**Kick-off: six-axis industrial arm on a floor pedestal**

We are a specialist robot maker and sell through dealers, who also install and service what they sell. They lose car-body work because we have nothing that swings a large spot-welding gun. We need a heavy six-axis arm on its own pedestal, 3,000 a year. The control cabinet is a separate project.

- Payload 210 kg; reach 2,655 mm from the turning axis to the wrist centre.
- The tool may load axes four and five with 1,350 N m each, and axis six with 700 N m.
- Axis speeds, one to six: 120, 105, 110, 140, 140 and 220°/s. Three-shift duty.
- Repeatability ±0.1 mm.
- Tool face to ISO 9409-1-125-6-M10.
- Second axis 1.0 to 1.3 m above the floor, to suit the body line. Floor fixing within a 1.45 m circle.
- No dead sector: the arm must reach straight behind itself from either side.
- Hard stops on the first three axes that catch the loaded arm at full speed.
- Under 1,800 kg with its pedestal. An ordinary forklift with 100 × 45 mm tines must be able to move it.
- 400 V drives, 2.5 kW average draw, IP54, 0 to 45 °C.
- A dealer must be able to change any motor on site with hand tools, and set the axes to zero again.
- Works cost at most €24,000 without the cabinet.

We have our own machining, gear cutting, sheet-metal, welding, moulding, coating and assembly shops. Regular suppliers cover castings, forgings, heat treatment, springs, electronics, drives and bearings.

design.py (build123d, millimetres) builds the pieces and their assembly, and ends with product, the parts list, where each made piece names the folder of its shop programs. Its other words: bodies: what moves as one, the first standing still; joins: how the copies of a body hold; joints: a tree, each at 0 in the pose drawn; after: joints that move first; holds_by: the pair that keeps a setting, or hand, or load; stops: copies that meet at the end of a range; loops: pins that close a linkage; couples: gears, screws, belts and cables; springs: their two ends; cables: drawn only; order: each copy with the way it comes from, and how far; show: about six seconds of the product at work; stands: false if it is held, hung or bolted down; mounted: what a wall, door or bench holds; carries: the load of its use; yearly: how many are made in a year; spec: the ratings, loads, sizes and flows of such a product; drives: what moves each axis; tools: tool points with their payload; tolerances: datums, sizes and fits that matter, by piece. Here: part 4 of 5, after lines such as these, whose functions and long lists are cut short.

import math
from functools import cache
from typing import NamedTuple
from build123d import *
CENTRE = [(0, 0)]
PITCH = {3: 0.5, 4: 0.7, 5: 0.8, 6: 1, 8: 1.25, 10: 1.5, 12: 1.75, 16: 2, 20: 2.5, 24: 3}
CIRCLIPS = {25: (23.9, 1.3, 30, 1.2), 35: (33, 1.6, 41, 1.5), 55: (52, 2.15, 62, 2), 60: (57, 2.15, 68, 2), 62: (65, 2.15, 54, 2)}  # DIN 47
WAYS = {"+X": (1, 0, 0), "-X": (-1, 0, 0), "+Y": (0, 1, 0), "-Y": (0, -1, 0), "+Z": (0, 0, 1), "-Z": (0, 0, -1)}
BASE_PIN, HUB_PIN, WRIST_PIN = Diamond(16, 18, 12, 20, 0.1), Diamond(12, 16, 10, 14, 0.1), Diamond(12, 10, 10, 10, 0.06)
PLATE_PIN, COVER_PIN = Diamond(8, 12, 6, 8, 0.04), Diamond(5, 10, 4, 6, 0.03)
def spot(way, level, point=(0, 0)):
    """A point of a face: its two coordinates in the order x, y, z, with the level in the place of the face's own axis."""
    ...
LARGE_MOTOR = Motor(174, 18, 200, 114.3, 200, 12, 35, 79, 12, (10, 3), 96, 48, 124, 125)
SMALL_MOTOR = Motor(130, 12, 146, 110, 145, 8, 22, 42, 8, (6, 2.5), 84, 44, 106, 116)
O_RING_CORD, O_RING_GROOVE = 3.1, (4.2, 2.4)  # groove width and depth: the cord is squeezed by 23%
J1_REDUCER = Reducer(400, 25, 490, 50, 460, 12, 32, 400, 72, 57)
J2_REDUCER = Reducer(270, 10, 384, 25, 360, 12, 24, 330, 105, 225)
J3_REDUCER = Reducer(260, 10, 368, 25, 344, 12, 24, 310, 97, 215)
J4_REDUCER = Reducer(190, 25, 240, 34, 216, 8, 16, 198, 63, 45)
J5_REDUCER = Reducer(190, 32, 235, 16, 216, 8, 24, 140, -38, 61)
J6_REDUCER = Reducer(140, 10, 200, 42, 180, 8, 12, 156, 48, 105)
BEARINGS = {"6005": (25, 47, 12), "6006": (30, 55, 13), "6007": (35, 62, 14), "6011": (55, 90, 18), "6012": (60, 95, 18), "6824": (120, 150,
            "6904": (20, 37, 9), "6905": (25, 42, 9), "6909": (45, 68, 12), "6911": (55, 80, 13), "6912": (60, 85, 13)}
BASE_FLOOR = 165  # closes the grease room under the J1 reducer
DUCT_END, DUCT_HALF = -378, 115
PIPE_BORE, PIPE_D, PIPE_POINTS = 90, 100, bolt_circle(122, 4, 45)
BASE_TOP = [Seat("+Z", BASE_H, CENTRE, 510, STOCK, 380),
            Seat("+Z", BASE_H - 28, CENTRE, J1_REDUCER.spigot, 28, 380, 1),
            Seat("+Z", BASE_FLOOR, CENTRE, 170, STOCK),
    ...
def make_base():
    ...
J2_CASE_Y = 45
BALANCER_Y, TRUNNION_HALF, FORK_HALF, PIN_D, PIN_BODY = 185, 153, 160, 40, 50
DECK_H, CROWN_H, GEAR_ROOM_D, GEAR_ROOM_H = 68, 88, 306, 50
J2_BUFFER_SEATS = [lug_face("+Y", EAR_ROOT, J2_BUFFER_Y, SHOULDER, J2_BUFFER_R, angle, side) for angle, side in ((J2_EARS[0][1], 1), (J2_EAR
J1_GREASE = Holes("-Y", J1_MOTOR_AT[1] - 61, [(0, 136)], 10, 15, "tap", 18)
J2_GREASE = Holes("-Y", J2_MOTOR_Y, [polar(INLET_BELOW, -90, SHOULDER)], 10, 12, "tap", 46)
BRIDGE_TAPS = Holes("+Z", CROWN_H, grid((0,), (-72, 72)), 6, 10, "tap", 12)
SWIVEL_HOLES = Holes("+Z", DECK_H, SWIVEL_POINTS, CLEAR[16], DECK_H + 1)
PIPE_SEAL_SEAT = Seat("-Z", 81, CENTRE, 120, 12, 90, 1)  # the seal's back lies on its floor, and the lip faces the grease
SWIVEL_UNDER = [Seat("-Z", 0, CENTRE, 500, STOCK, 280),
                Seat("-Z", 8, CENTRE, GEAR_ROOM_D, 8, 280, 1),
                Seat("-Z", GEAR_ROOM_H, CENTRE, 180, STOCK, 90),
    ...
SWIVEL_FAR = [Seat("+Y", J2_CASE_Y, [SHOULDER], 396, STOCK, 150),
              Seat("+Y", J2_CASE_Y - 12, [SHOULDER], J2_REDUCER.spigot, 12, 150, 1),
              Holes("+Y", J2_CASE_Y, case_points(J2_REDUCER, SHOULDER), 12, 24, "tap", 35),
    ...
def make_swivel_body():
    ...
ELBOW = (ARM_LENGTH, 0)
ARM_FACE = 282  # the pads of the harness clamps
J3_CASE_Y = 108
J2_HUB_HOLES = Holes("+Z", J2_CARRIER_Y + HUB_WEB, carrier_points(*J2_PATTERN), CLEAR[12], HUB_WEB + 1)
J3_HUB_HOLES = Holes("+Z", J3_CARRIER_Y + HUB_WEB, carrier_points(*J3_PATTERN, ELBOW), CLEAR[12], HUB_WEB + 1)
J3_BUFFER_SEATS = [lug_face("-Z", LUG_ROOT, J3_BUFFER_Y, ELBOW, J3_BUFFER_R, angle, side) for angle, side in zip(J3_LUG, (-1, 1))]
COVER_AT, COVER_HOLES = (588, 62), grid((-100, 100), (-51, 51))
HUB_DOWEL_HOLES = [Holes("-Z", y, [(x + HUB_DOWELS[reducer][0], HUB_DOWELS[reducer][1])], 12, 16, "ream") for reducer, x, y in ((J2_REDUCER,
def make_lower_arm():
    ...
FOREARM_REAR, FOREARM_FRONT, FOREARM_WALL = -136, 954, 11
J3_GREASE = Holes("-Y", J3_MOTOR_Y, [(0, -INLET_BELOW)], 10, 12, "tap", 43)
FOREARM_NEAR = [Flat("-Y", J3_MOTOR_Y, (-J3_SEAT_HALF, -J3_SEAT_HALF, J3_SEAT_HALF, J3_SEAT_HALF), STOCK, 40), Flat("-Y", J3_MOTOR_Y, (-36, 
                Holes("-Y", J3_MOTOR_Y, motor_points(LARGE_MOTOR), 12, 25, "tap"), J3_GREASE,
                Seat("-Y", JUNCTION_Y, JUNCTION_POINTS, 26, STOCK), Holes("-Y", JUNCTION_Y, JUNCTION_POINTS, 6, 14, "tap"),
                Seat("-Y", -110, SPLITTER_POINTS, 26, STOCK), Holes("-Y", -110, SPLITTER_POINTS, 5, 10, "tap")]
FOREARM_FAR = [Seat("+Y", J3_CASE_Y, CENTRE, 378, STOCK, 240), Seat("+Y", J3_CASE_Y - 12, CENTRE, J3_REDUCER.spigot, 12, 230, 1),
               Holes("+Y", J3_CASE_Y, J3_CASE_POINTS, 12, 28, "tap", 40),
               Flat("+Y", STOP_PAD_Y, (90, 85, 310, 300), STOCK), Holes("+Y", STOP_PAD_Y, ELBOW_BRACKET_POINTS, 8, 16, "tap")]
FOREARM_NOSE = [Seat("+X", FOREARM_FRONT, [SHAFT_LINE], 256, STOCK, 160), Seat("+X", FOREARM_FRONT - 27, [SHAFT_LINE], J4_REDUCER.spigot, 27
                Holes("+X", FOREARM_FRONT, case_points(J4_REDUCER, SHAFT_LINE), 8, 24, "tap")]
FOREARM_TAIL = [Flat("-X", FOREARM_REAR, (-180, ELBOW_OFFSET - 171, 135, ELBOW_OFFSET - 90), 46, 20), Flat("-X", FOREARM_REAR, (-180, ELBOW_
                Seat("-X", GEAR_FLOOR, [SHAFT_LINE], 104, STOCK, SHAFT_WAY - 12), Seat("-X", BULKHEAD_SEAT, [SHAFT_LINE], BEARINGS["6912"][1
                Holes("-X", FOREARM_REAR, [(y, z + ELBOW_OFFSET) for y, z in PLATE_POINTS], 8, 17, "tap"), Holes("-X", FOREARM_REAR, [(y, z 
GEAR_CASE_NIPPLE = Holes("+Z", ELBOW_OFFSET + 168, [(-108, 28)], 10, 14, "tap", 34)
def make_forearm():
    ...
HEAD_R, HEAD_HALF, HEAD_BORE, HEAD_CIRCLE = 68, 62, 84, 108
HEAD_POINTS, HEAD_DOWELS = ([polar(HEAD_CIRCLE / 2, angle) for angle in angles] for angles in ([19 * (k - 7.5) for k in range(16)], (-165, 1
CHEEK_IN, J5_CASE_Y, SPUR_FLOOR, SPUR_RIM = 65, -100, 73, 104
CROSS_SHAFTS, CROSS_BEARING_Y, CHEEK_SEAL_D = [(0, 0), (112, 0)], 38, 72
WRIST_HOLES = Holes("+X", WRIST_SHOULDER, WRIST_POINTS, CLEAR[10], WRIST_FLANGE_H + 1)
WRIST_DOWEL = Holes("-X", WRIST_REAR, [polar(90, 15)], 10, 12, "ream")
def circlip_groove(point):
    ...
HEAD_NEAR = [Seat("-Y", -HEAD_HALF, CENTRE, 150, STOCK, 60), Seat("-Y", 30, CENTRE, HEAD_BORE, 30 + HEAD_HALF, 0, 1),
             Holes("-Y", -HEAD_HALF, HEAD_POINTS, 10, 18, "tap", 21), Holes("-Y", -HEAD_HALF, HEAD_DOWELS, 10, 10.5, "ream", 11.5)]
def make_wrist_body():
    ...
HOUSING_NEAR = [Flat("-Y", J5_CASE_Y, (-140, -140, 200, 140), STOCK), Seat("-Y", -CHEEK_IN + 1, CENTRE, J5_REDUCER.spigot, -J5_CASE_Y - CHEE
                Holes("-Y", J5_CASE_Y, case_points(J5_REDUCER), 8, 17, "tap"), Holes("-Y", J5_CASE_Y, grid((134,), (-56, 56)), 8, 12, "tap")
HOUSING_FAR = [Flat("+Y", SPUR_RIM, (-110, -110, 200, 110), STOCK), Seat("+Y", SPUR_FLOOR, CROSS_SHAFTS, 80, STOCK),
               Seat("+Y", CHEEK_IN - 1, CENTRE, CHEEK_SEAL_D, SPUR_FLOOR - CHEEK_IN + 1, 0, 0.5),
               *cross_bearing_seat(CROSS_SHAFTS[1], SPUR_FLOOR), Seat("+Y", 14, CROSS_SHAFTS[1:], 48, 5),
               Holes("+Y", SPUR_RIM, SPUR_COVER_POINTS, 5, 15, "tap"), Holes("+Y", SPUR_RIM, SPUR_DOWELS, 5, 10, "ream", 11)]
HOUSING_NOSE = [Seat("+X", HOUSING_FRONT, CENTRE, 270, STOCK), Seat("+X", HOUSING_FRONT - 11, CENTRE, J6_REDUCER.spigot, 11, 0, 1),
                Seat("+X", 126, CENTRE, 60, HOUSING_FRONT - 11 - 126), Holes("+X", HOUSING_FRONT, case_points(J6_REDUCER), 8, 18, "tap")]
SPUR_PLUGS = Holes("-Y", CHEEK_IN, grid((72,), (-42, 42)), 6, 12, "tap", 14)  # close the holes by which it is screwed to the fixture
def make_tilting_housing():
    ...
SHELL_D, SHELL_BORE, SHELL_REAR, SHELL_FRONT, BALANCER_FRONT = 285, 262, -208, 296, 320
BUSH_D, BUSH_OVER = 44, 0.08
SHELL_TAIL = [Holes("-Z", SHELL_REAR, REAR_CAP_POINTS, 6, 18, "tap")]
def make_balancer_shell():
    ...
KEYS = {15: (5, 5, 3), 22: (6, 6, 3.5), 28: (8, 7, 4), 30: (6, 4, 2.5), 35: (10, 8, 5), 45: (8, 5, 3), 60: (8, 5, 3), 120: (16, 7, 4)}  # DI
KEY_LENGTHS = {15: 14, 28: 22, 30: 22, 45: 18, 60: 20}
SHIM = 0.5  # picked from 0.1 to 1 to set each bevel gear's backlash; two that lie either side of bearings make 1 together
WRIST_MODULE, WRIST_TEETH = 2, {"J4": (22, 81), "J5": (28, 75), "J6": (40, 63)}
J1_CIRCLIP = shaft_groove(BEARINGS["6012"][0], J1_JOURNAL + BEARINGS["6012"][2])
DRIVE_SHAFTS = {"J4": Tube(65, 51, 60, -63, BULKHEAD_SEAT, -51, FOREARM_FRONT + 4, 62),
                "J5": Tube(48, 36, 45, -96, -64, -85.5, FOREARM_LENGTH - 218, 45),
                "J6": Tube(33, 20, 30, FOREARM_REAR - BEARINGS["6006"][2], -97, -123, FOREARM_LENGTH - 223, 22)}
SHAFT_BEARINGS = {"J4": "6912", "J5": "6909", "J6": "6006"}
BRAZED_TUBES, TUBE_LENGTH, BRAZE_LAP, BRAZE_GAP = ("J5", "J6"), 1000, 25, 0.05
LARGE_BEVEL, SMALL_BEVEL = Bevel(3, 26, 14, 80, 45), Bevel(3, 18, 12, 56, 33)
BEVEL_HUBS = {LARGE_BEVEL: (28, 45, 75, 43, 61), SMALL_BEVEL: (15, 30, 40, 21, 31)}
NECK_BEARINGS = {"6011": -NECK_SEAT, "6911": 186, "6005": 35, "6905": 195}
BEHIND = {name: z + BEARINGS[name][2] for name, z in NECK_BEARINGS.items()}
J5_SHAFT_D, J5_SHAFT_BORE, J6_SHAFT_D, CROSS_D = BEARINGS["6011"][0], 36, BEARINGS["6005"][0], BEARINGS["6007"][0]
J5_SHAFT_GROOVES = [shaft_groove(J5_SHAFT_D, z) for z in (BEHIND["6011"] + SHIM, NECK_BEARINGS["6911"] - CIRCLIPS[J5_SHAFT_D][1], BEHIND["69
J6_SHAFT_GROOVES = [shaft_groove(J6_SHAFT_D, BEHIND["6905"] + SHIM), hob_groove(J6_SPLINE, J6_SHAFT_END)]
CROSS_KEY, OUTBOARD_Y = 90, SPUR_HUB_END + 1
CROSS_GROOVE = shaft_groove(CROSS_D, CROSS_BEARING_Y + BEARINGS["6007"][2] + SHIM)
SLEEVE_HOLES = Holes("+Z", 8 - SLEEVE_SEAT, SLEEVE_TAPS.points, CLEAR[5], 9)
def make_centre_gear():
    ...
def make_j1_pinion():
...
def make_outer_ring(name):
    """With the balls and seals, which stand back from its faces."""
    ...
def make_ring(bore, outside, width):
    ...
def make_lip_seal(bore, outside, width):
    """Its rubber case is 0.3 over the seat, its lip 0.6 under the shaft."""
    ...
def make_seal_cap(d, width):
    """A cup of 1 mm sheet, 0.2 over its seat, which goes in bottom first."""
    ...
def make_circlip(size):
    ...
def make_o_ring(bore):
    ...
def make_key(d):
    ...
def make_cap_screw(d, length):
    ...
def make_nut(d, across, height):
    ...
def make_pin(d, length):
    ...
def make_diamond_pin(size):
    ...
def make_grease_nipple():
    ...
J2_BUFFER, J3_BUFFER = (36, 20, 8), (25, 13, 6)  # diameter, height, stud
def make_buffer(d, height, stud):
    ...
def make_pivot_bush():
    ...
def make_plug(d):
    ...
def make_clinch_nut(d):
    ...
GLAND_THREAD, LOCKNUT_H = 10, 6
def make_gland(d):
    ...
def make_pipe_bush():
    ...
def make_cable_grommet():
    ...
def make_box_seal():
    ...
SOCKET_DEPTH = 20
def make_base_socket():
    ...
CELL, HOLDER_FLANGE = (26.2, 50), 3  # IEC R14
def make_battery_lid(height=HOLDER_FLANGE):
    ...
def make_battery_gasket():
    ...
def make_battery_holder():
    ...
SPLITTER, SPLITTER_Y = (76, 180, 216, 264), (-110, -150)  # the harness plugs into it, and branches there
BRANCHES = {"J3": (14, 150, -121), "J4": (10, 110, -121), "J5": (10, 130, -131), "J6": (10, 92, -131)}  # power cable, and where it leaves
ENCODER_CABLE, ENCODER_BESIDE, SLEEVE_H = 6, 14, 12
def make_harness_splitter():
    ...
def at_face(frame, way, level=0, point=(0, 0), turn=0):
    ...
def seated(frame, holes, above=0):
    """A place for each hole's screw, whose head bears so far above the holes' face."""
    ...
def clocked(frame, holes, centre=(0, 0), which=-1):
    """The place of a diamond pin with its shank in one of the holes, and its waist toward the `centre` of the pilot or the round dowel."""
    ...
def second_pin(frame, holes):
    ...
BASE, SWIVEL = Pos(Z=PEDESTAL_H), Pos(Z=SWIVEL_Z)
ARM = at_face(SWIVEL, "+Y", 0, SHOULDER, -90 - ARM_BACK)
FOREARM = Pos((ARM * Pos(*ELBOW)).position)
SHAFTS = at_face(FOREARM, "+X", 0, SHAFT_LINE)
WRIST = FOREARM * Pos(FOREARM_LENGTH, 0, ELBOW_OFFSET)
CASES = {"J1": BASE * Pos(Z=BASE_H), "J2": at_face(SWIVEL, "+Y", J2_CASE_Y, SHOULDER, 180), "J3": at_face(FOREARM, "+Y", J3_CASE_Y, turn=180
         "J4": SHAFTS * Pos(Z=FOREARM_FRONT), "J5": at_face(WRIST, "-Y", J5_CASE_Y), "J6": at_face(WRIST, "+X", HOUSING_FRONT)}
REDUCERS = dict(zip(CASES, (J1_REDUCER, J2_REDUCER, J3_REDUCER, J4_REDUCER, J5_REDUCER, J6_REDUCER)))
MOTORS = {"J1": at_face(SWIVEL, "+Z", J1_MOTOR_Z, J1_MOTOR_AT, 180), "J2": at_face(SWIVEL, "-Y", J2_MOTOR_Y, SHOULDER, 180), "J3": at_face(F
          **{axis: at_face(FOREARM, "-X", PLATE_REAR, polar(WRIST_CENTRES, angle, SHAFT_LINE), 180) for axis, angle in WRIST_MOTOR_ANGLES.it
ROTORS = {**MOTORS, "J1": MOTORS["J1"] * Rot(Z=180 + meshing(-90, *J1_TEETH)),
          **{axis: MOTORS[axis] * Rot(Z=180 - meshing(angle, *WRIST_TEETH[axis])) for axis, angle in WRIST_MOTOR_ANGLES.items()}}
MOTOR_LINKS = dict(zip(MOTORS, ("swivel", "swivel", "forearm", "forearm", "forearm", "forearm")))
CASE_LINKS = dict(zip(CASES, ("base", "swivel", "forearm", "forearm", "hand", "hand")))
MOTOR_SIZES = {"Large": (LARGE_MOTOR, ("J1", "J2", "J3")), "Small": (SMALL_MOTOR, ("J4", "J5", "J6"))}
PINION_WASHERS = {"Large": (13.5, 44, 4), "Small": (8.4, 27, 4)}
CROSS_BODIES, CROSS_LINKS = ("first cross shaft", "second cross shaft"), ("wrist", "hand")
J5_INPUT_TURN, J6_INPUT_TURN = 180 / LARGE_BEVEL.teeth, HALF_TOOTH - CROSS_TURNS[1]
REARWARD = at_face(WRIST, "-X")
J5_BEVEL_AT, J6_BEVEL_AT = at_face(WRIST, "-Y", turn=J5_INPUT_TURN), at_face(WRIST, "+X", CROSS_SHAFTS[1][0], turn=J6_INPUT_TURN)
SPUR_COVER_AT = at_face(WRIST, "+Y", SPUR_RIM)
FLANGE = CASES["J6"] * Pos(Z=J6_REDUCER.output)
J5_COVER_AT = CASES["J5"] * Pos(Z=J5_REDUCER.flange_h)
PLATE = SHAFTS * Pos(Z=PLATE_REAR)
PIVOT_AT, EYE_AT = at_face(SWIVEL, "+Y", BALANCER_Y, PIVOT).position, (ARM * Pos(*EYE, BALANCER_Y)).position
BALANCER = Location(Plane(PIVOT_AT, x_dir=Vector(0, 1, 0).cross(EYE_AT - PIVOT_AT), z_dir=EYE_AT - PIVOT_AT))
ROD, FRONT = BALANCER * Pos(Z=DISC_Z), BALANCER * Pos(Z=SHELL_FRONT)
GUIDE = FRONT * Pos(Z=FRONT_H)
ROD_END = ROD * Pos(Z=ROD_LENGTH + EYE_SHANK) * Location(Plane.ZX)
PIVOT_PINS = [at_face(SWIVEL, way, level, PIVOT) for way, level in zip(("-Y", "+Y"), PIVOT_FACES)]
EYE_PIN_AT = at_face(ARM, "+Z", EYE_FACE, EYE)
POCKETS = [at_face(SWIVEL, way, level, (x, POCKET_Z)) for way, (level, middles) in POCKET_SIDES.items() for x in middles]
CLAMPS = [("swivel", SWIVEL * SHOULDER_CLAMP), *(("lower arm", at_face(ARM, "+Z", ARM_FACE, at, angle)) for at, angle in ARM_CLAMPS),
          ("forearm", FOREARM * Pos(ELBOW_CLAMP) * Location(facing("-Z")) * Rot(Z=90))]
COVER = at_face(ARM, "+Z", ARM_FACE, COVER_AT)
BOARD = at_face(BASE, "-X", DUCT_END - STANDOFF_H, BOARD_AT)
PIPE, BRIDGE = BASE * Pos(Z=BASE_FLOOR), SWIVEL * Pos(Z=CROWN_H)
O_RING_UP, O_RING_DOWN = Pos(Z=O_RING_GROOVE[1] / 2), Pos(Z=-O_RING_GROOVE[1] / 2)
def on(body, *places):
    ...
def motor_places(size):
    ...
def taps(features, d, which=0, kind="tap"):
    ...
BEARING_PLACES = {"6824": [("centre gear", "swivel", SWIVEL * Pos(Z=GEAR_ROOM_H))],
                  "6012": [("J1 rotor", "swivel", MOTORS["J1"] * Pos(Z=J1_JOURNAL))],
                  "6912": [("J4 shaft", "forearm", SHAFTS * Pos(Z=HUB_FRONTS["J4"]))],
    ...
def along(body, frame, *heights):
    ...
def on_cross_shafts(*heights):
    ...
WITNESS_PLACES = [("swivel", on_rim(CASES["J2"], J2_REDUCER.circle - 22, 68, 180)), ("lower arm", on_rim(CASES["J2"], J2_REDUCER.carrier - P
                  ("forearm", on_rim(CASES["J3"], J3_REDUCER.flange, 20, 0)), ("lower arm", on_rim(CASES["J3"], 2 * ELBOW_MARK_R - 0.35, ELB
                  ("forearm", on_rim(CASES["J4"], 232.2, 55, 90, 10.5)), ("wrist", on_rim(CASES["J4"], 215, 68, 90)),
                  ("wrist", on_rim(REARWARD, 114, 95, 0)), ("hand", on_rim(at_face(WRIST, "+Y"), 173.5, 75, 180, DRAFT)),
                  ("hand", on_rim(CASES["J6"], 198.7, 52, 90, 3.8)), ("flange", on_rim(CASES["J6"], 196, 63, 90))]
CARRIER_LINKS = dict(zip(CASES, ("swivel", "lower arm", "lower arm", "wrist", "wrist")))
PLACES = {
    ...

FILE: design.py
    **{f"{axis} reducer case": on(CASE_LINKS[axis], at) for axis, at in CASES.items()},
    **{f"{axis} O-ring": on(CASE_LINKS[axis], at * O_RING_UP) for axis, at in CASES.items()},
    **{f"{axis} carrier O-ring": on(link, CASES[axis] * Pos(Z=REDUCERS[axis].output) * (O_RING_UP if axis == "J5" else O_RING_DOWN)) for axis, link in CARRIER_LINKS.items()},
    "J5 cover O-ring": on("hand", J5_COVER_AT * O_RING_DOWN),
    "J1 reducer carrier": on("swivel", CASES["J1"]),
    "J2 reducer carrier": on("lower arm", ARM * Pos(Z=J2_CASE_Y)),
    "J3 reducer carrier": on("lower arm", ARM * Pos(*ELBOW, J3_CASE_Y)),
    "J4 reducer carrier": on("wrist", CASES["J4"]),
    "J5 reducer carrier": on("wrist", CASES["J5"]),
    "J6 reducer carrier": on("flange", CASES["J6"]),
    "J1 reducer input": on("centre gear", CASES["J1"]),
    "J2 reducer input": on("J2 rotor", CASES["J2"]),
    "J3 reducer input": on("J3 rotor", CASES["J3"]),
    "J4 reducer input": on("J4 shaft", CASES["J4"]),
    "J5 reducer input": on("J5 input", CASES["J5"] * Rot(Z=J5_INPUT_TURN)),
    "J6 reducer input": on("J6 input", CASES["J6"] * Rot(Z=J6_INPUT_TURN)),
    "J1 case screw": on("base", *seated(BASE, taps(BASE_TOP, 12), J1_REDUCER.flange_h)),
    "J2 case screw": on("swivel", *seated(SWIVEL, taps(SWIVEL_FAR, 12), J2_REDUCER.flange_h)),
    "J3 case screw": on("forearm", *seated(FOREARM, taps(FOREARM_FAR, 12), J3_REDUCER.flange_h)),
    "J4 case screw": on("forearm", *seated(FOREARM, taps(FOREARM_NOSE, 8), J4_REDUCER.flange_h)),
    "J5 case screw": on("hand", *seated(WRIST, taps(HOUSING_NEAR, 8), J5_REDUCER.flange_h + J5_COVER_FLANGE)),
    "J6 case screw": on("hand", *seated(WRIST, taps(HOUSING_NOSE, 8), J6_HEADS)),
    "J1 carrier screw": on("swivel", *seated(SWIVEL, SWIVEL_HOLES)),
    "J2 carrier screw": on("lower arm", *seated(ARM, J2_HUB_HOLES)),
    "J3 carrier screw": on("lower arm", *seated(ARM, J3_HUB_HOLES)),
    "J4 carrier screw": on("wrist", *seated(WRIST, WRIST_HOLES)),
    "J5 carrier screw": on("wrist", *(CASES["J5"] * Pos(*p, J5_CARRIER_TOP) for p in HEAD_POINTS)),
    "J6 carrier screw": on("flange", *seated(FLANGE, FLANGE_HOLES)),
    **motor_places("Large"),
    **motor_places("Small"),
    **{f"Bearing {name} inner": [(inner, at) for inner, _, at in places] for name, places in BEARING_PLACES.items()},
    **{f"Bearing {name} outer": [(outer, at) for _, outer, at in places] for name, places in BEARING_PLACES.items()},
    "Centre gear": on("centre gear", SWIVEL),
    "J1 pinion": on("J1 rotor", ROTORS["J1"]),
    "Pinion circlip": on("J1 rotor", ROTORS["J1"] * Pos(Z=J1_CIRCLIP[1])),
    "Swivel body": on("swivel", SWIVEL),
    "Swivel dowel": on("swivel", clocked(SWIVEL, taps(SWIVEL_UNDER, 12, kind="ream"))),
    "Pipe seal": on("swivel", *seated(SWIVEL, PIPE_SEAL_SEAT)),
    "Cable bridge": on("swivel", BRIDGE),
    "Cable grommet": along("swivel", BRIDGE, BRIDGE_H),
    "J2 buffer": on("swivel", *(SWIVEL * Location(seat) for seat in J2_BUFFER_SEATS)),
    "Fork pocket": on("swivel", *POCKETS),
    "Pocket screw": on("swivel", *(at * Pos(*p, POCKET_TUBE[2]) for at in POCKETS for p in POCKET_POINTS)),
    "Grease nipple": (on("swivel", *seated(SWIVEL, J1_GREASE), *seated(SWIVEL, J2_GREASE), *(at * Pos(Z=PIN_HEAD) for at in PIVOT_PINS)) + on("lower arm", *seated(EYE_PIN_AT, EYE_GREASE[0]))
                      + on("forearm", *seated(FOREARM, J3_GREASE), *seated(FOREARM, GEAR_CASE_NIPPLE))),
    "Witness plate": WITNESS_PLACES,
    "Lower arm": on("lower arm", ARM),
    "Hub dowel": on("lower arm", *(clocked(ARM, hole, centre) for hole, centre in zip(HUB_DOWEL_HOLES, (*CENTRE, ELBOW)))),
    "J3 buffer": on("lower arm", *(ARM * Location(seat) for seat in J3_BUFFER_SEATS)),
    "Harness clamp": CLAMPS,
    "Clamp liner": [(body, at_face(at, "+X", -CLAMP_WIDTH / 2, (0, CLAMP_INSIDE / 2))) for body, at in CLAMPS],
    "Clamp screw": [(body, at * Pos(*p, SHEET)) for body, at in CLAMPS for p in CLAMP_POINTS] + on("swivel", *seated(SWIVEL, BRIDGE_TAPS, SHEET)),
    "Harness cover": on("lower arm", COVER),
    "Cover screw": on("lower arm", *(COVER * Pos(*p, SHEET) for p in COVER_HOLES)),
    "Shoulder bracket": on("swivel", SWIVEL),
    "Elbow bracket": on("forearm", FOREARM),
    "Bracket screw": on("swivel", *seated(SWIVEL, taps(SWIVEL_FAR, 8), BRACKET_T)) + on("forearm", *seated(FOREARM, taps(FOREARM_FAR, 8), BRACKET_T)),
    "Balancer shell": on("balancer", BALANCER),
    "Front plate": on("balancer", FRONT),
    "Front screw": on("balancer", *seated(FRONT, FRONT_HOLES[0])),
    "Rod guide": on("balancer", GUIDE),
    "Guide bush": along("balancer", GUIDE, *GUIDE_BUSHES),
    "Rod wiper": along("balancer", GUIDE, GUIDE_FLANGE - WIPER[1]),
    "Guide screw": on("balancer", *seated(FRONT, FRONT_HOLES[1], GUIDE_FLANGE)),
    "Rear cap": on("balancer", at_face(BALANCER, "-Z", SHELL_REAR)),
    "Rear screw": on("balancer", *seated(BALANCER, SHELL_TAIL[0], REAR_CAP_H)),
    "Pivot bush": on("balancer", at_face(BALANCER, "-Y", -TRUNNION_HALF), at_face(BALANCER, "+Y", TRUNNION_HALF)),
    **{f"{which} spring": on("balancer", ROD * Pos(Z=sizes[-1])) for which, sizes in SPRINGS.items()},
    "Balancer rod": on("rod", ROD),
    "Spring disc": on("rod", ROD),
    "Rod nut": on("rod", ROD * Pos(Z=-DISC_H - NUT_H)),
    "Rod eye": on("rod", ROD_END),
    "Eye bearing": along("rod", ROD_END, -EYE_BEARING[1] / 2),
    "Eye seal": on("rod", *(at_face(ROD_END, way) * Pos(Z=EYE_BEARING[1] / 2) for way in ("-Z", "+Z"))),
    "Pivot pin": on("swivel", *PIVOT_PINS),
    "Eye pin": on("lower arm", EYE_PIN_AT),
    "Pin screw": on("swivel", *(place for at in PIVOT_PINS for place in seated(at, PIN_HOLES))) + on("lower arm", *seated(EYE_PIN_AT, PIN_HOLES)),
    "Forearm": on("forearm", FOREARM),
    "Motor plate": on("forearm", PLATE),
    "Plate screw": on("forearm", *seated(PLATE, PLATE_HEADS)),
    "Plate dowel": on("forearm", seated(FOREARM, taps(FOREARM_TAIL, 8, kind="ream"), -12)[0]),
    "Plate diamond pin": on("forearm", second_pin(FOREARM, taps(FOREARM_TAIL, 8, kind="ream"))),
    "Harness splitter": on("forearm", FOREARM),
    "Splitter screw": on("forearm", *seated(FOREARM, taps(FOREARM_NEAR, 5), 8)),
    "Junction cover": on("forearm", FOREARM),
    "Junction screw": on("forearm", *seated(FOREARM, taps(FOREARM_NEAR, 6), JUNCTION_T)),
    **{f"{axis} pinion": on(f"{axis} rotor", ROTORS[axis]) for axis in WRIST_TEETH},
    **{f"{axis} {part}": on(f"{axis} shaft", SHAFTS) for axis in WRIST_TEETH for part in ("gear", "drive shaft")},
    **{f"{axis} spline end": on(f"{axis} shaft", SHAFTS) for axis in BRAZED_TUBES},
    **{f"Key {tube.journal}": along(f"{axis} shaft", SHAFTS, tube.key) for axis, tube in DRIVE_SHAFTS.items()},
    "Key 28": on_cross_shafts(CROSS_KEY) + along("J5 input", J5_BEVEL_AT, BEVEL_HUBS[LARGE_BEVEL][4]),
    "Key 15": along("J6 input", J6_BEVEL_AT, BEVEL_HUBS[SMALL_BEVEL][4]),
    "Wrist body": on("wrist", WRIST),
    "Wrist dowel": on("wrist", *(clocked(WRIST, holes, which=k) * Rot(X=180) for holes in (WRIST_DOWEL, taps(HEAD_NEAR, 10, kind="ream")) for k in range(len(holes.points)))),
    "Neck sleeve": on("wrist", REARWARD),
    "Sleeve screw": on("wrist", *seated(REARWARD, SLEEVE_HOLES)),
    "J5 bevel shaft": on("J5 shaft", REARWARD),
    "J6 bevel shaft": on("J6 shaft", REARWARD),
    "Large bevel gear": on("J5 input", J5_BEVEL_AT),
    "Small bevel gear": on("J6 input", J6_BEVEL_AT),
    "Shim 55": along("J5 shaft", REARWARD, NECK_BEARINGS["6011"] - SHIM, BEHIND["6011"]),
    "Shim 45": along("forearm", PLATE, PLATE_H - PLATE_SEAT),
    "Shim 35": on_cross_shafts(CROSS_BEARING_Y - SHIM, CROSS_GROOVE[1] - SHIM),
    "Shim 28": along("J5 input", J5_BEVEL_AT, BEVEL_HUBS[LARGE_BEVEL][2]),
    "Shim 25": along("J6 shaft", REARWARD, NECK_BEARINGS["6005"] - SHIM, BEHIND["6905"]),
    "Shim 15": along("J6 input", J6_BEVEL_AT, BEVEL_HUBS[SMALL_BEVEL][2]),
    "Circlip 55": along("J5 shaft", REARWARD, *(z for _, z, _ in J5_SHAFT_GROOVES)),
    "Circlip 35": on_cross_shafts(CROSS_GROOVE[1]),
    "Circlip 25": along("J6 shaft", REARWARD, J6_SHAFT_GROOVES[0][1]),
    "Cross shaft": on_cross_shafts(0),
    "Cross circlip": [(link, at_face(WRIST, "+Y", circlip_groove(point).level, point)) for link, point in zip(CROSS_LINKS, CROSS_SHAFTS)],
    "Spur wheel": on_cross_shafts(0)[:1],
    "Spur pinion": on_cross_shafts(0)[1:],
    "Tilting housing": on("hand", WRIST),
    "Cheek seal": on("hand", at_face(WRIST, "+Y", CHEEK_IN + 0.5)),
    "Head seal": on("wrist", at_face(WRIST, "-Y", HEAD_HALF)),
    "Spur cover": on("hand", SPUR_COVER_AT),
    "Cover dowel": on("hand", seated(WRIST, taps(HOUSING_FAR, 5, kind="ream"), -10)[0]),
    "Cover diamond pin": on("hand", second_pin(WRIST, taps(HOUSING_FAR, 5, kind="ream"))),
    "Spur cover screw": on("hand", *seated(WRIST, taps(HOUSING_FAR, 5), SPUR_COVER_H)),
    "J5 cover": on("hand", J5_COVER_AT),
    "Wrist plug": on("hand", *seated(J5_COVER_AT, taps(J5_COVER_OUTSIDE, 6)), *seated(WRIST, SPUR_PLUGS), *seated(SPUR_COVER_AT, taps(SPUR_COVER_HOLES, 6))),
    "Carrier seal cap": along("flange", FLANGE, -6),
    "Tool flange": on("flange", FLANGE),
    "Flange dowel": on("flange", FLANGE * Pos(*FLANGE_DOWEL[0])),
}


def placed(name, piece):
    return [place * piece for _, place in PLACES[name]]


SCREWS = {"Base screw": (20, 55), "Grease plug": (12, 12), "Pipe screw": (6, 20), "Stopper screw": (12, 45), "Box screw": (8, 16), "Panel screw": (5, 8), "Socket screw": (4, 10),
          "Lid screw": (4, 14), "Board screw": (3, 8), "Mark screw": (5, 8), "J1 case screw": (12, 70), "J2 case screw": (12, 45), "J3 case screw": (12, 50),
          "J4 case screw": (8, 55), "J5 case screw": (8, 40), "J6 case screw": (8, 50), "J1 carrier screw": (16, 90), "J2 carrier screw": (12, 45), "J3 carrier screw": (12, 45),
          "J4 carrier screw": (10, 55), "J5 carrier screw": (10, 75), "J6 carrier screw": (10, 25), "Large motor screw": (12, 40), "Small motor screw": (8, 25),
          "Large cap screw": (4, 10), "Small cap screw": (4, 10), "Large pinion screw": (12, 30), "Small pinion screw": (8, 20), "Pocket screw": (16, 30),
          "Clamp screw": (6, 10), "Cover screw": (6, 12), "Bracket screw": (8, 16), "Front screw": (10, 30), "Guide screw": (6, 20), "Rear screw": (6, 12), "Pin screw": (6, 16),
          "Plate screw": (8, 25), "Splitter screw": (5, 16), "Junction screw": (6, 12), "Sleeve screw": (5, 16), "Spur cover screw": (5, 25), "Wrist plug": (6, 6)}

if __name__ == "__main__":
    assembly = Compound(children=[
        *placed("Floor flange", make_floor_flange()),  # Floor flange
        *placed("Drum half", make_drum_half()),  # Drum half
        *placed("Top plate", make_top_plate()),  # Top plate
        *placed("Pedestal rib", make_pedestal_rib()),  # Pedestal rib
        *placed("Base", make_base()),  # Base
        *placed("Cable pipe", make_cable_pipe()),  # Cable pipe
        *placed("Stopper", make_stopper()),  # Stopper
        *placed("Crush tube", make_crush_tube()),  # Crush tube
        *placed("Stopper plate", make_stopper_plate()),  # Stopper plate
        *placed("Connector box", make_connector_box()),  # Connector box
        *placed("Connector panel", make_connector_panel()),  # Connector panel
        *placed("Encoder board", make_encoder_board()),  # Encoder board
        *placed("Zero plate", make_zero_plate()),  # Zero plate
        *placed("Index plate", make_index_plate()),  # Index plate
        *placed("Witness plate", make_witness_plate()),  # Witness plate
        *placed("Centre gear", make_centre_gear()),  # Centre gear
        *placed("J1 pinion", make_j1_pinion()),  # J1 pinion
        *placed("Swivel body", make_swivel_body()),  # Swivel body
        *placed("Cable bridge", make_cable_bridge()),  # Cable bridge
        *placed("Fork pocket", make_fork_pocket()),  # Fork pocket
        *placed("Lower arm", make_lower_arm()),  # Lower arm
        *placed("Harness clamp", make_harness_clamp()),  # Harness clamp
        *placed("Harness cover", make_harness_cover()),  # Harness cover
        *placed("Shoulder bracket", make_shoulder_bracket()),  # Shoulder bracket
        *placed("Elbow bracket", make_elbow_bracket()),  # Elbow bracket
        *placed("Balancer shell", make_balancer_shell()),  # Balancer shell
        *placed("Front plate", make_front_plate()),  # Front plate
        *placed("Rod guide", make_rod_guide()),  # Rod guide
        *placed("Rear cap", make_rear_cap()),  # Rear cap
        *placed("Outer spring", make_balancer_spring("Outer")),  # Outer spring
        *placed("Middle spring", make_balancer_spring("Middle")),  # Middle spring

        *placed("Inner spring", make_balancer_spring("Inner")),  # Inner spring
        *placed("Balancer rod", make_balancer_rod()),  # Balancer rod
        *placed("Spring disc", make_spring_disc()),  # Spring disc
        *placed("Rod eye", make_rod_eye()),  # Rod eye
        *placed("Pivot pin", make_pivot_pin()),  # Pivot pin
        *placed("Eye pin", make_eye_pin()),  # Eye pin
        *placed("Forearm", make_forearm()),  # Forearm
        *placed("Motor plate", make_motor_plate()),  # Motor plate
        *placed("Junction cover", make_junction_cover()),  # Junction cover
        *placed("J4 pinion", make_wrist_pinion("J4")),  # J4 pinion
        *placed("J5 pinion", make_wrist_pinion("J5")),  # J5 pinion
        *placed("J6 pinion", make_wrist_pinion("J6")),  # J6 pinion
        *placed("J4 gear", make_shaft_gear("J4")),  # J4 gear
        *placed("J5 gear", make_shaft_gear("J5")),  # J5 gear
        *placed("J6 gear", make_shaft_gear("J6")),  # J6 gear
        *placed("J4 drive shaft", make_drive_shaft("J4")),  # J4 drive shaft
        *placed("J5 drive shaft", make_drive_shaft("J5")),  # J5 drive shaft
        *placed("J6 drive shaft", make_drive_shaft("J6")),  # J6 drive shaft
        *placed("J5 spline end", make_spline_end("J5")),  # J5 spline end
        *placed("J6 spline end", make_spline_end("J6")),  # J6 spline end
        *placed("Wrist body", make_wrist_body()),  # Wrist body
        *placed("Neck sleeve", make_neck_sleeve()),  # Neck sleeve
        *placed("J5 bevel shaft", make_j5_bevel_shaft()),  # J5 bevel shaft
        *placed("J6 bevel shaft", make_j6_bevel_shaft()),  # J6 bevel shaft
        *placed("Large bevel gear", make_bevel_gear(LARGE_BEVEL)),  # Large bevel gear
        *placed("Small bevel gear", make_bevel_gear(SMALL_BEVEL)),  # Small bevel gear
        *placed("Cross shaft", make_cross_shaft()),  # Cross shaft
        *placed("Spur wheel", make_spur_gear(0)),  # Spur wheel
        *placed("Spur pinion", make_spur_gear(1)),  # Spur pinion
        *placed("Tilting housing", make_tilting_housing()),  # Tilting housing
        *placed("Spur cover", make_spur_cover()),  # Spur cover
        *placed("J5 cover", make_j5_cover()),  # J5 cover
        *placed("Tool flange", make_tool_flange()),  # Tool flange
        *placed("Large encoder cap", make_encoder_cap(LARGE_MOTOR)),  # Large encoder cap
        *placed("Small encoder cap", make_encoder_cap(SMALL_MOTOR)),  # Small encoder cap
        *placed("Large motor stator", make_motor_stator(LARGE_MOTOR)),  # Large motor stator
        *placed("Large motor rotor", make_motor_rotor(LARGE_MOTOR)),  # Large motor rotor
        *placed("Large motor brake", make_motor_brake(LARGE_MOTOR)),  # Large motor brake
        *placed("Large motor encoder", make_motor_encoder(LARGE_MOTOR)),  # Large motor encoder
        *placed("Small motor stator", make_motor_stator(SMALL_MOTOR)),  # Small motor stator
        *placed("Small motor rotor", make_motor_rotor(SMALL_MOTOR)),  # Small motor rotor
        *placed("Small motor brake", make_motor_brake(SMALL_MOTOR)),  # Small motor brake
        *placed("Small motor encoder", make_motor_encoder(SMALL_MOTOR)),  # Small motor encoder
        *placed("J1 reducer case", make_j1_reducer_case()),  # J1 reducer case
        *placed("J1 reducer carrier", make_j1_reducer_carrier()),  # J1 reducer carrier
        *placed("J1 reducer input", make_j1_reducer_input()),  # J1 reducer input
        *placed("J2 reducer case", make_arm_reducer_case(J2_REDUCER)),  # J2 reducer case
        *placed("J2 reducer carrier", make_arm_reducer_carrier(J2_REDUCER)),  # J2 reducer carrier
        *placed("J2 reducer input", make_arm_reducer_input()),  # J2 reducer input
        *placed("J3 reducer case", make_arm_reducer_case(J3_REDUCER)),  # J3 reducer case
        *placed("J3 reducer carrier", make_arm_reducer_carrier(J3_REDUCER)),  # J3 reducer carrier
        *placed("J3 reducer input", make_arm_reducer_input()),  # J3 reducer input
        *placed("J4 reducer case", make_j4_reducer_case()),  # J4 reducer case
        *placed("J4 reducer carrier", make_j4_reducer_carrier()),  # J4 reducer carrier
        *placed("J4 reducer input", make_j4_reducer_input()),  # J4 reducer input
        *placed("J5 reducer case", make_j5_reducer_case()),  # J5 reducer case
        *placed("J5 reducer carrier", make_j5_reducer_carrier()),  # J5 reducer carrier
        *placed("J5 reducer input", make_j5_reducer_input()),  # J5 reducer input
        *placed("J6 reducer case", make_j6_reducer_case()),  # J6 reducer case
        *placed("J6 reducer carrier", make_j6_reducer_carrier()),  # J6 reducer carrier
        *placed("J6 reducer input", make_j6_reducer_input()),  # J6 reducer input
        *placed("Bearing 6824 inner", make_inner_ring("6824")),  # Bearing 6824 inner
        *placed("Bearing 6824 outer", make_outer_ring("6824")),  # Bearing 6824 outer
        *placed("Bearing 6012 inner", make_inner_ring("6012")),  # Bearing 6012 inner
        *placed("Bearing 6012 outer", make_outer_ring("6012")),  # Bearing 6012 outer
        *placed("Bearing 6912 inner", make_inner_ring("6912")),  # Bearing 6912 inner
        *placed("Bearing 6912 outer", make_outer_ring("6912")),  # Bearing 6912 outer
        *placed("Bearing 6909 inner", make_inner_ring("6909")),  # Bearing 6909 inner
        *placed("Bearing 6909 outer", make_outer_ring("6909")),  # Bearing 6909 outer
        *placed("Bearing 6011 inner", make_inner_ring("6011")),  # Bearing 6011 inner
        *placed("Bearing 6011 outer", make_outer_ring("6011")),  # Bearing 6011 outer
        *placed("Bearing 6911 inner", make_inner_ring("6911")),  # Bearing 6911 inner
        *placed("Bearing 6911 outer", make_outer_ring("6911")),  # Bearing 6911 outer
        *placed("Bearing 6905 inner", make_inner_ring("6905")),  # Bearing 6905 inner
        *placed("Bearing 6905 outer", make_outer_ring("6905")),  # Bearing 6905 outer
        *placed("Bearing 6007 inner", make_inner_ring("6007")),  # Bearing 6007 inner
        *placed("Bearing 6007 outer", make_outer_ring("6007")),  # Bearing 6007 outer
        *placed("Bearing 6904 inner", make_inner_ring("6904")),  # Bearing 6904 inner
        *placed("Bearing 6904 outer", make_outer_ring("6904")),  # Bearing 6904 outer
        *placed("Bearing 6006 inner", make_inner_ring("6006")),  # Bearing 6006 inner
        *placed("Bearing 6006 outer", make_outer_ring("6006")),  # Bearing 6006 outer
        *placed("Bearing 6005 inner", make_inner_ring("6005")),  # Bearing 6005 inner
        *placed("Bearing 6005 outer", make_outer_ring("6005")),  # Bearing 6005 outer
        *placed("J1 O-ring", make_o_ring(CASE_O_RINGS[J1_REDUCER])),  # J1 O-ring
        *placed("J2 O-ring", make_o_ring(CASE_O_RINGS[J2_REDUCER])),  # J2 O-ring
        *placed("J3 O-ring", make_o_ring(CASE_O_RINGS[J3_REDUCER])),  # J3 O-ring
        *placed("J4 O-ring", make_o_ring(CASE_O_RINGS[J4_REDUCER])),  # J4 O-ring
        *placed("J5 O-ring", make_o_ring(CASE_O_RINGS[J5_REDUCER])),  # J5 O-ring
        *placed("J6 O-ring", make_o_ring(CASE_O_RINGS[J6_REDUCER])),  # J6 O-ring
        *placed("J1 carrier O-ring", make_o_ring(CARRIER_O_RINGS[J1_REDUCER])),  # J1 carrier O-ring
        *placed("J2 carrier O-ring", make_o_ring(CARRIER_O_RINGS[J2_REDUCER])),  # J2 carrier O-ring
        *placed("J3 carrier O-ring", make_o_ring(CARRIER_O_RINGS[J3_REDUCER])),  # J3 carrier O-ring
        *placed("J4 carrier O-ring", make_o_ring(CARRIER_O_RINGS[J4_REDUCER])),  # J4 carrier O-ring
        *placed("J5 carrier O-ring", make_o_ring(CARRIER_O_RINGS[J5_REDUCER])),  # J5 carrier O-ring
        *placed("J5 cover O-ring", make_o_ring(CASE_O_RINGS[J5_REDUCER])),  # J5 cover O-ring
        *placed("Pipe O-ring", make_o_ring(PIPE_GROOVE[0])),  # Pipe O-ring
        *placed("Outlet plug", make_plug(12)),  # Outlet plug
        *placed("Vent plug", make_plug(10)),  # Vent plug
        *placed("Tooling plug", make_plug(8)),  # Tooling plug
        *placed("Port plug", make_plug(6)),  # Port plug
        *placed("Panel nut", make_clinch_nut(5)),  # Panel nut
        *placed("Socket nut", make_clinch_nut(4)),  # Socket nut
        *placed("Lid nut", make_clinch_nut(4)),  # Lid nut
        *placed("Shim 55", make_ring(55, 68, SHIM)),  # Shim 55
        *placed("Shim 45", make_ring(45, 55, SHIM)),  # Shim 45
        *placed("Shim 35", make_ring(35, 45, SHIM)),  # Shim 35
        *placed("Shim 28", make_ring(28, 40, SHIM)),  # Shim 28
        *placed("Shim 25", make_ring(25, 35, SHIM)),  # Shim 25
        *placed("Shim 15", make_ring(15, 21, SHIM)),  # Shim 15
        *placed("Gland M32", make_gland(32)),  # Gland M32
        *placed("Gland nut M32", make_nut(32, 41, LOCKNUT_H)),  # Gland nut M32
        *placed("Gland M25", make_gland(25)),  # Gland M25
        *placed("Gland nut M25", make_nut(25, 32, LOCKNUT_H)),  # Gland nut M25
        *placed("Gland M16", make_gland(16)),  # Gland M16
        *placed("Gland nut M16", make_nut(16, 22, LOCKNUT_H)),  # Gland nut M16
        *placed("Earth stud", make_pin(6, 16)),  # Earth stud
        *placed("Earth washer", make_ring(6.4, 12, 1.6)),  # Earth washer
        *placed("Earth nut", make_nut(6, 10, 5.2)),  # Earth nut
        *placed("Box seal", make_box_seal()),  # Box seal
        *placed("Battery gasket", make_battery_gasket()),  # Battery gasket
        *placed("Clamp liner", make_ring(HARNESS_D, LINER_D, CLAMP_WIDTH)),  # Clamp liner
        *placed("Cable grommet", make_cable_grommet()),  # Cable grommet
        *placed("Pipe bush", make_pipe_bush()),  # Pipe bush
        *placed("Battery lid", make_battery_lid()),  # Battery lid
        *placed("Large motor O-ring", make_o_ring(LARGE_MOTOR.o_ring)),  # Large motor O-ring
        *placed("Small motor O-ring", make_o_ring(SMALL_MOTOR.o_ring)),  # Small motor O-ring
        *placed("Key 60", make_key(60)),  # Key 60
        *placed("Key 45", make_key(45)),  # Key 45
        *placed("Key 30", make_key(30)),  # Key 30
        *placed("Key 28", make_key(28)),  # Key 28
        *placed("Key 15", make_key(15)),  # Key 15
        *placed("Large pinion washer", make_ring(*PINION_WASHERS["Large"])),  # Large pinion washer
        *placed("Small pinion washer", make_ring(*PINION_WASHERS["Small"])),  # Small pinion washer
        *placed("Pinion circlip", make_circlip(60)),  # Pinion circlip
        *placed("Cross circlip", make_circlip(62)),  # Cross circlip
        *placed("Circlip 55", make_circlip(55)),  # Circlip 55
        *placed("Circlip 35", make_circlip(35)),  # Circlip 35
        *placed("Circlip 25", make_circlip(25)),  # Circlip 25
        *placed("Pipe seal", make_lip_seal(PIPE_D, 120, 12)),  # Pipe seal
        *placed("Cheek seal", make_lip_seal(CROSS_D, CHEEK_SEAL_D, 7)),  # Cheek seal
        *placed("Head seal", make_lip_seal(*BEARINGS["6007"][:2], 7)),  # Head seal
        *placed("Eye seal", make_lip_seal(PIN_D, EYE_BEARING[0], EYE_SEAL_H)),  # Eye seal
        *placed("Carrier seal cap", make_seal_cap(*SEAL_CAP)),  # Carrier seal cap
        *placed("Rod wiper", make_lip_seal(ROD_D, *WIPER)),  # Rod wiper
        *placed("J2 buffer", make_buffer(*J2_BUFFER)),  # J2 buffer
        *placed("J3 buffer", make_buffer(*J3_BUFFER)),  # J3 buffer
        *placed("Anchor stud", make_pin(20, 58)),  # Anchor stud
        *placed("Anchor nut", make_nut(20, 30, 18)),  # Anchor nut
        *placed("Rod nut", make_nut(33, 50, NUT_H)),  # Rod nut
        *placed("Swivel dowel", make_diamond_pin(HUB_PIN)),  # Swivel dowel
        *placed("Base dowel", make_pin(16, 40)),  # Base dowel
        *placed("Base diamond pin", make_diamond_pin(BASE_PIN)),  # Base diamond pin
        *placed("Hub dowel", make_diamond_pin(HUB_PIN)),  # Hub dowel
        *placed("Plate dowel", make_pin(8, 20)),  # Plate dowel
        *placed("Plate diamond pin", make_diamond_pin(PLATE_PIN)),  # Plate diamond pin
        *placed("Wrist dowel", make_diamond_pin(WRIST_PIN)),  # Wrist dowel
        *placed("Cover dowel", make_pin(5, 16)),  # Cover dowel
        *placed("Cover diamond pin", make_diamond_pin(COVER_PIN)),  # Cover diamond pin
        *placed("Flange dowel", make_diamond_pin(WRIST_PIN)),  # Flange dowel
        *placed("Grease nipple", make_grease_nipple()),  # Grease nipple
        *placed("Pivot bush", make_pivot_bush()),  # Pivot bush
        *placed("Guide bush", make_ring(ROD_D, BUSH_D + BUSH_OVER, GUIDE_BUSH_H)),  # Guide bush
        *placed("Eye bearing", make_ring(PIN_D + 0.03, *EYE_BEARING)),  # Eye bearing
        *placed("Standoff", make_ring(3, 4.2, STANDOFF_H)),  # Standoff
        *placed("Base socket", make_base_socket()),  # Base socket
        *placed("Wrist socket", make_base_socket()),  # Wrist socket
        *placed("Signal socket", make_base_socket()),  # Signal socket
        *placed("Battery holder", make_battery_holder()),  # Battery holder
        *placed("Backup cell", make_pin(*CELL)),  # Backup cell
        *placed("Harness splitter", make_harness_splitter()),  # Harness splitter
        *placed("Base screw", make_cap_screw(*SCREWS["Base screw"])),  # Base screw
        *placed("Grease plug", make_cap_screw(*SCREWS["Grease plug"])),  # Grease plug
        *placed("Pipe screw", make_cap_screw(*SCREWS["Pipe screw"])),  # Pipe screw
        *placed("Stopper screw", make_cap_screw(*SCREWS["Stopper screw"])),  # Stopper screw
        *placed("Box screw", make_cap_screw(*SCREWS["Box screw"])),  # Box screw
        *placed("Panel screw", make_cap_screw(*SCREWS["Panel screw"])),  # Panel screw
        *placed("Socket screw", make_cap_screw(*SCREWS["Socket screw"])),  # Socket screw
        *placed("Lid screw", make_cap_screw(*SCREWS["Lid screw"])),  # Lid screw
        *placed("Board screw", make_cap_screw(*SCREWS["Board screw"])),  # Board screw
        *placed("Mark screw", make_cap_screw(*SCREWS["Mark screw"])),  # Mark screw
        *placed("J1 case screw", make_cap_screw(*SCREWS["J1 case screw"])),  # J1 case screw
        *placed("J2 case screw", make_cap_screw(*SCREWS["J2 case screw"])),  # J2 case screw
        *placed("J3 case screw", make_cap_screw(*SCREWS["J3 case screw"])),  # J3 case screw
        *placed("J4 case screw", make_cap_screw(*SCREWS["J4 case screw"])),  # J4 case screw
        *placed("J5 case screw", make_cap_screw(*SCREWS["J5 case screw"])),  # J5 case screw
        *placed("J6 case screw", make_cap_screw(*SCREWS["J6 case screw"])),  # J6 case screw
        *placed("J1 carrier screw", make_cap_screw(*SCREWS["J1 carrier screw"])),  # J1 carrier screw
        *placed("J2 carrier screw", make_cap_screw(*SCREWS["J2 carrier screw"])),  # J2 carrier screw
        *placed("J3 carrier screw", make_cap_screw(*SCREWS["J3 carrier screw"])),  # J3 carrier screw
        *placed("J4 carrier screw", make_cap_screw(*SCREWS["J4 carrier screw"])),  # J4 carrier screw
        *placed("J5 carrier screw", make_cap_screw(*SCREWS["J5 carrier screw"])),  # J5 carrier screw
        *placed("J6 carrier screw", make_cap_screw(*SCREWS["J6 carrier screw"])),  # J6 carrier screw
        *placed("Large motor screw", make_cap_screw(*SCREWS["Large motor screw"])),  # Large motor screw
        *placed("Small motor screw", make_cap_screw(*SCREWS["Small motor screw"])),  # Small motor screw
        *placed("Large cap screw", make_cap_screw(*SCREWS["Large cap screw"])),  # Large cap screw
        *placed("Small cap screw", make_cap_screw(*SCREWS["Small cap screw"])),  # Small cap screw
        *placed("Large pinion screw", make_cap_screw(*SCREWS["Large pinion screw"])),  # Large pinion screw
        *placed("Small pinion screw", make_cap_screw(*SCREWS["Small pinion screw"])),  # Small pinion screw
        *placed("Pocket screw", make_cap_screw(*SCREWS["Pocket screw"])),  # Pocket screw
        *placed("Clamp screw", make_cap_screw(*SCREWS["Clamp screw"])),  # Clamp screw
        *placed("Cover screw", make_cap_screw(*SCREWS["Cover screw"])),  # Cover screw
        *placed("Bracket screw", make_cap_screw(*SCREWS["Bracket screw"])),  # Bracket screw
        *placed("Front screw", make_cap_screw(*SCREWS["Front screw"])),  # Front screw
        *placed("Guide screw", make_cap_screw(*SCREWS["Guide screw"])),  # Guide screw
        *placed("Rear screw", make_cap_screw(*SCREWS["Rear screw"])),  # Rear screw
        *placed("Pin screw", make_cap_screw(*SCREWS["Pin screw"])),  # Pin screw
        *placed("Plate screw", make_cap_screw(*SCREWS["Plate screw"])),  # Plate screw
        *placed("Splitter screw", make_cap_screw(*SCREWS["Splitter screw"])),  # Splitter screw
        *placed("Junction screw", make_cap_screw(*SCREWS["Junction screw"])),  # Junction screw
        *placed("Sleeve screw", make_cap_screw(*SCREWS["Sleeve screw"])),  # Sleeve screw
        *placed("Spur cover screw", make_cap_screw(*SCREWS["Spur cover screw"])),  # Spur cover screw
        *placed("Wrist plug", make_cap_screw(*SCREWS["Wrist plug"])),  # Wrist plug
    ])

# ---------------------------------------------------------------- the product
ORANGE, WHITE, GREY, BOX_GREY, DARK, BLACK, RED = "#f28c30 paint", "#dde2df paint", "#555c63 paint", "#737b86 paint", "#33383f paint", "#17191d paint", "#d8385a plastic"
BRIGHT, BLACKENED = "steel", "blackened steel"
IRON, CAST_ALUMINIUM, ALUMINIUM_SHEET = "ductile iron", "aluminium A356", "aluminium 5052-H32"  # the forearm comes from the foundry in the T6 temper
S235, C45, GEAR_STEEL, SHAFT_STEEL = "mild steel S235", "steel C45", "case-hardening steel 16MnCr5", "alloy steel 42CrMo4"
SPRING_STEEL, ALUMINIUM_PLATE, CAP_PLASTIC = "spring steel", "aluminium 6061-T6", "PC-ABS V0"
MOTOR_NAMES = {"Large": "AC servo motor 400 V 5.5 kW, 30 N m, peak 80 N m, 4000 rpm, with brake and absolute encoder",
               "Small": "AC servo motor 400 V 2.5 kW, 12 N m, peak 32 N m, 4000 rpm, with brake and absolute encoder"}
# The J4 reducer is sealed on both sides and keeps its own grease; the others lie in grease rooms with an inlet and an outlet
REDUCER_NAMES = {axis: f"cycloidal reducer with main bearings and lip seals, case {reducer.flange} mm, ratio {reducer.ratio}" for axis, reducer in REDUCERS.items()}
X, Y, Z = Vector(1, 0, 0), Vector(0, 1, 0), Vector(0, 0, 1)
ROD_WAY = (EYE_AT - PIVOT_AT).normalized()


def thread(male, d, start, end, pitch=None):
    return {"male": male, "d": d, "pitch": pitch or PITCH[d], "from": list(start), "to": list(end)}


def tapped(holes):
    return [thread(False, holes.d, mouth, mouth - Vector(WAYS[holes.way]) * holes.depth) for mouth in (spot(holes.way, holes.level, p) for p in holes.points)]


def steel_part(name, grams, **more):
    return {"bought": name, "material": "steel", "finish": "zinc steel", "grams": grams, **more}


def rubber_part(name, grams, **more):
    return {"bought": name, "material": "rubber NBR", "finish": "black rubber", "grams": grams, **more}


def nylon_part(name, grams, screw_thread):
    return {"bought": name, "material": "PA6", "finish": "black plastic", "grams": grams, "threads": [screw_thread]}


def o_ring(bore):
    return {"bought": f"ORING {bore}x{O_RING_CORD}", "material": "rubber NBR"}


def parallel_key(d):
    width, height, _ = KEYS[d]
    return steel_part(f"parallel key DIN 6885 {width}x{height}x{KEY_LENGTHS[d]}", round(width * height * KEY_LENGTHS[d] * 0.0072, 1))


def diamond_pin(size, grams):
    return steel_part(f"diamond locating pin, hardened and ground, shank {size.shank} p6 x {size.length}, head {size.head - size.play:g} x {size.height}", grams, finish=BRIGHT)


def shim_washer(bore, outside):
    return steel_part(f"shim washer DIN 988 {bore}x{outside}x{SHIM}", round((outside ** 2 - bore ** 2) * SHIM * 0.0062, 1))


def circlip(standard, size, grams):
    return steel_part(f"retaining clip DIN {standard} {size}x{CIRCLIPS[size][3]}", grams, material="spring steel", flexible=True)


def bearing_name(name):
    """Those of J1 are open, for its grease goes in through them."""
    return "deep-groove ball bearing {}{} {}x{}x{}".format(name, "" if name in ("6824", "6012") else "-2RS", *BEARINGS[name])


def bulkhead_socket(contacts):
    return {"bought": f"bulkhead connector socket Han 24 B, keyed, {contacts}", "material": "aluminium", "finish": "aluminium", "grams": 380}


def every(*names):
    return [f"{name}-{k + 1}" for name in names for k in range(len(PLACES[name]))]


def into(holder, *names):
    return [(copy, holder) for copy in every(*names)]


def axis_of(copy):
    name, _, number = copy.rpartition("-")
    return Plane(PLACES[name][int(number) - 1][1])


def put(copies, way=None, travel=0):
    copies = [copies] if isinstance(copies, str) else copies
    return {"put": copies, "from": list(way), "travel": travel} if travel else {"put": copies}


def screws(name, first=0, count=None):
    """Drives a set of parallel screws, each along its own axis."""
    copies = every(name)[first:][:count]
    return put(copies, axis_of(copies[0]).z_dir, SCREWS[name][1] + 15 if name in SCREWS else 16)


def key(copy):
    return put(copy, axis_of(copy).x_dir, 6)


def group(name, steps, way, travel):
    return [{"group": name, "steps": steps}, put(f"@{name}", way, travel)]


def bearing(name, number=1):
    return [f"Bearing {name} inner-{number}", f"Bearing {name} outer-{number}"]


def motor_copy(axis, part):
    size = "Large" if axis in MOTOR_SIZES["Large"][1] else "Small"
    return f"{size} {part}-{MOTOR_SIZES[size][1].index(axis) + 1}"


def pinion_screw(axis):
    out = -Plane(MOTORS[axis]).z_dir
    return [put(motor_copy(axis, "pinion washer"), out, 110), put(motor_copy(axis, "pinion screw"), out, 130)]


def fit_motor(axis, pinion=()):
    back, (size, *_), number = Plane(MOTORS[axis]).z_dir, motor_copy(axis, "").split(), int(motor_copy(axis, "")[-1]) - 1
    steps = [put([motor_copy(axis, f"motor {part}") for part in ("stator", "rotor", "brake", "encoder")]), put(motor_copy(axis, "encoder cap"), back, 50), screws(f"{size} cap screw", 4 * number, 4),
             put(motor_copy(axis, "motor O-ring"), -back, 90), *pinion, *(pinion_screw(axis) if pinion else [])]
    return [*group(f"{axis} motor", steps, back, 260), screws(f"{size} motor screw", 4 * number, 4)]


def fit_reducer(axis):
    out = Plane(CASES[axis]).z_dir
    parts = ("case", "carrier") if axis in ("J2", "J3") else ("case", "carrier", "input")
    behind = {"J5": [put(["J5 carrier O-ring-1", "Shim 28-1", *every("Wrist dowel")[1:]], -out, 50), key("Key 28-3"), put("Large bevel gear-1", -out, 50)],
              "J6": [put("Shim 15-1", -out, 30), key("Key 15-1"), put("Small bevel gear-1", -out, 30)]}.get(axis, [])
    in_front = {"J4": ["J4 carrier O-ring-1", "Wrist dowel-1"], "J5": ["J5 cover O-ring-1"], "J6": ["Flange dowel-1", "Carrier seal cap-1"]}.get(axis, [f"{axis} carrier O-ring-1"])
    steps = [put([f"{axis} reducer {part}-1" for part in parts]), put(f"{axis} O-ring-1", -out, 70), *behind, put(in_front, out, 30)]
    return group(f"{axis} reducer", steps, out, 260 if axis == "J1" else 120)


def fit_drive_shaft(axis, *more):
    tube = DRIVE_SHAFTS[axis]
    end = [put(f"{axis} spline end-1", X, 40)] * (axis in BRAZED_TUBES)
    steps = [put(f"{axis} drive shaft-1"), *end, put(bearing(SHAFT_BEARINGS[axis]), -X, 60), key(f"Key {tube.journal}-1"), put(f"{axis} gear-1", -X, 50), *more]
    return group(f"{axis} tube", steps, -X, tube.front - FOREARM_REAR + 20)


def fit_bevel_shafts():
    """Both are shimmed and clipped at the bench, and go into the neck as one."""
    inner = [put("J6 bevel shaft-1"), put("Shim 25-1", -X, 220), put(bearing("6005"), -X, 220)]
    outer = [put("J5 bevel shaft-1"), *(put(copies, -X, 200) for copies in ("Shim 55-1", bearing("6011"), "Shim 55-2", "Circlip 55-1", "Circlip 55-2", bearing("6911"), "Circlip 55-3")),
             *group("inner bevel shaft", inner, X, 230), *(put(copies, -X, 60) for copies in (bearing("6905"), "Shim 25-2", "Circlip 25-1"))]
    return [*group("bevel shafts", outer, -X, 250), put("Neck sleeve-1", -X, 210), screws("Sleeve screw")]


def fit_cross_shaft(n):
    steps = [put(f"Cross shaft-{n}"), *(put(copies, Y, 80) for copies in (f"Shim 35-{2 * n - 1}", bearing("6007", n), f"Shim 35-{2 * n}", f"Circlip 35-{n}")), key(f"Key 28-{n}")]
    return [*group(f"cross shaft {n}", steps, Y, 110), put(f"Cross circlip-{n}", Y, 70)]


def fit_clamp(n):
    out = axis_of(f"Harness clamp-{n}").z_dir
    return [put(f"Clamp liner-{n}", out, 20), put(f"Harness clamp-{n}", out, 50), screws("Clamp screw", 2 * n - 2, 2)]


def hinge(name, parent, body, frame, axis, span=None):
    at = frame if isinstance(frame, Vector) else frame.position
    return {"name": name, "type": "hinge", "on": parent, "moves": body, "at": list(at), "axis": list(axis), **({"range": span} if span else {})}


def couple(follows, drive, ratio, follower, driver):
    return {"follows": follows, "drive": drive, "ratio": ratio, "between": [follower, driver]}


def reducer_couple(follows, axis, sign=1):
    return {**couple(follows, axis, sign * REDUCERS[axis].ratio, f"{axis} reducer input-1", f"{axis} reducer carrier-1"), "unit": True}


def drive(axis, rated, peak, speed, **more):
    return {"joint": axis, "by": [motor_copy(axis, "motor stator"), motor_copy(axis, "motor rotor")], "rated": rated, "peak": peak, "speed": speed, "brake": True, **more}


LINK_FRAMES = {"base": BASE, "swivel": SWIVEL, "lower arm": ARM, "forearm": FOREARM}


def via(body, point, heading):
    """A point of a cable's way and its heading there, both in the link's own coordinates."""
    frame = LINK_FRAMES[body]
    return [body, list((frame * Pos(point)).position), list(((frame * Pos(heading)).position - frame.position).normalized())]


def at_motor(axis, socket):
    motor = LARGE_MOTOR if axis in MOTOR_SIZES["Large"][1] else SMALL_MOTOR
    end = Plane(at_face(MOTORS[axis], "+X", motor.square / 2 + SOCKET_H, motor_sockets(motor)[socket][0]))
    return [MOTOR_LINKS[axis], list(end.origin), list(-end.z_dir)]


def cable(d, *through, finish="black rubber"):
    return {"d": d, "finish": finish, "through": list(through)}


def at_board(plug):
    return ["base", list((BOARD * Pos(*BOARD_PLUGS[plug], 1.6)).position), list(-X)]


def at_socket(y, z, heading=X):
    return via("base", (PANEL_X + SOCKET_DEPTH, y, z), heading)


def up_the_pipe(name):
    """From its gland through the duct and the base, and up through the hollow J1 reducer to the grommet."""
    _, (lane, height), (x, y) = PIPE_CABLES[name]
    low, level = height - 30, BASE_FLOOR
    return [via("base", (DUCT_END - GLAND_THREAD, lane, height), X), via("base", (DUCT_END + 50, lane, height), X), via("base", (x + low - level, y, low), X),
            via("base", (x, y, level), Z), *(via("swivel", (x, y, CROWN_H + BRIDGE_H + z), Z) for z in (-10, 10))]


def swivel_cables(axis, side, *loop):
    """Power and encoder cable of J1 or J2."""
    beside = lambda shift: [via("swivel", Vector(point) + shift, heading) for point, heading in loop]
    return [cable(14, at_socket(-30, 70 - 8 * side), *up_the_pipe(f"{axis} power"), *beside(Vector()), at_motor(axis, 0)),
            cable(7, at_board(axis), via("base", (-438 + 6 * side, -142, 68), (0, 1, -0.2 * side)), *up_the_pipe(f"{axis} encoder"), *beside(Vector(-4 * side, -16, -10)), at_motor(axis, 1))]


def forearm_cables(axis, z, *loop):
    """Power and encoder cable from the splitter, rearward under the junction cover to one of the upper motors."""
    d, x, y = BRANCHES[axis]
    runs = ((d, Vector()), (ENCODER_CABLE, Vector(0, -ENCODER_BESIDE, 0)))
    return [cable(size, *(via("forearm", Vector(x, y, SPLITTER[1] - down) + shift, -Z) for down in (0, SLEEVE_H)), via("forearm", Vector(x - 55, y, z) + shift, -X),
                  *(via("forearm", Vector(point) + shift, heading) for point, heading in loop), at_motor(axis, socket)) for socket, (size, shift) in enumerate(runs)]


def in_clamp(which):
    body, at = CLAMPS[which]
    return [[body, list((at * Pos(x, 0, CLAMP_INSIDE / 2)).position), list(Plane(at).x_dir)] for x in (-CLAMP_WIDTH / 2, CLAMP_WIDTH / 2)]


def arm_cable(name, place, *start):
    """One of the three cables to the forearm, at its place in their bundle."""
    across, way = Z, []
    for body, at, heading in BUNDLE:
        section = Plane(at, x_dir=across - Vector(heading) * across.dot(Vector(heading)), z_dir=heading)
        across = section.x_dir
        way.append([body, list(section.from_local_coords(place)), heading])
    return cable(GLANDS[PIPE_CABLES[name][0]][0], *start, *up_the_pipe(name), *way, finish=HARNESS_GREY)


HARNESS_Z, HARNESS_GREY = ARM_FACE + CLAMP_INSIDE / 2, "#9aa1a8 plastic"
# The harness is a sleeve round three loose cables, from the first clamp to the last. Its loop at J2 bends on R100, over five diameters of the thickest cable.
# It has 620 between the clamps at J2, which needs 485, and 700 at J3, which needs 620.
HARNESS = [*in_clamp(0), via("swivel", (331, 519, 346), (0.37, -0.43, 0.83)), via("lower arm", (71, 18, 342), (0.6, -0.61, -0.52)), *in_clamp(1),
           via("lower arm", (470, 56, HARNESS_Z), (1, 0.12, 0)), via("lower arm", (700, 62, HARNESS_Z), X), *in_clamp(2),
           via("lower arm", (1075, 19, 320), (1, -0.04, 0.24)), via("forearm", (-59, 339, 154), (0.13, -0.03, 1)), *in_clamp(3)]
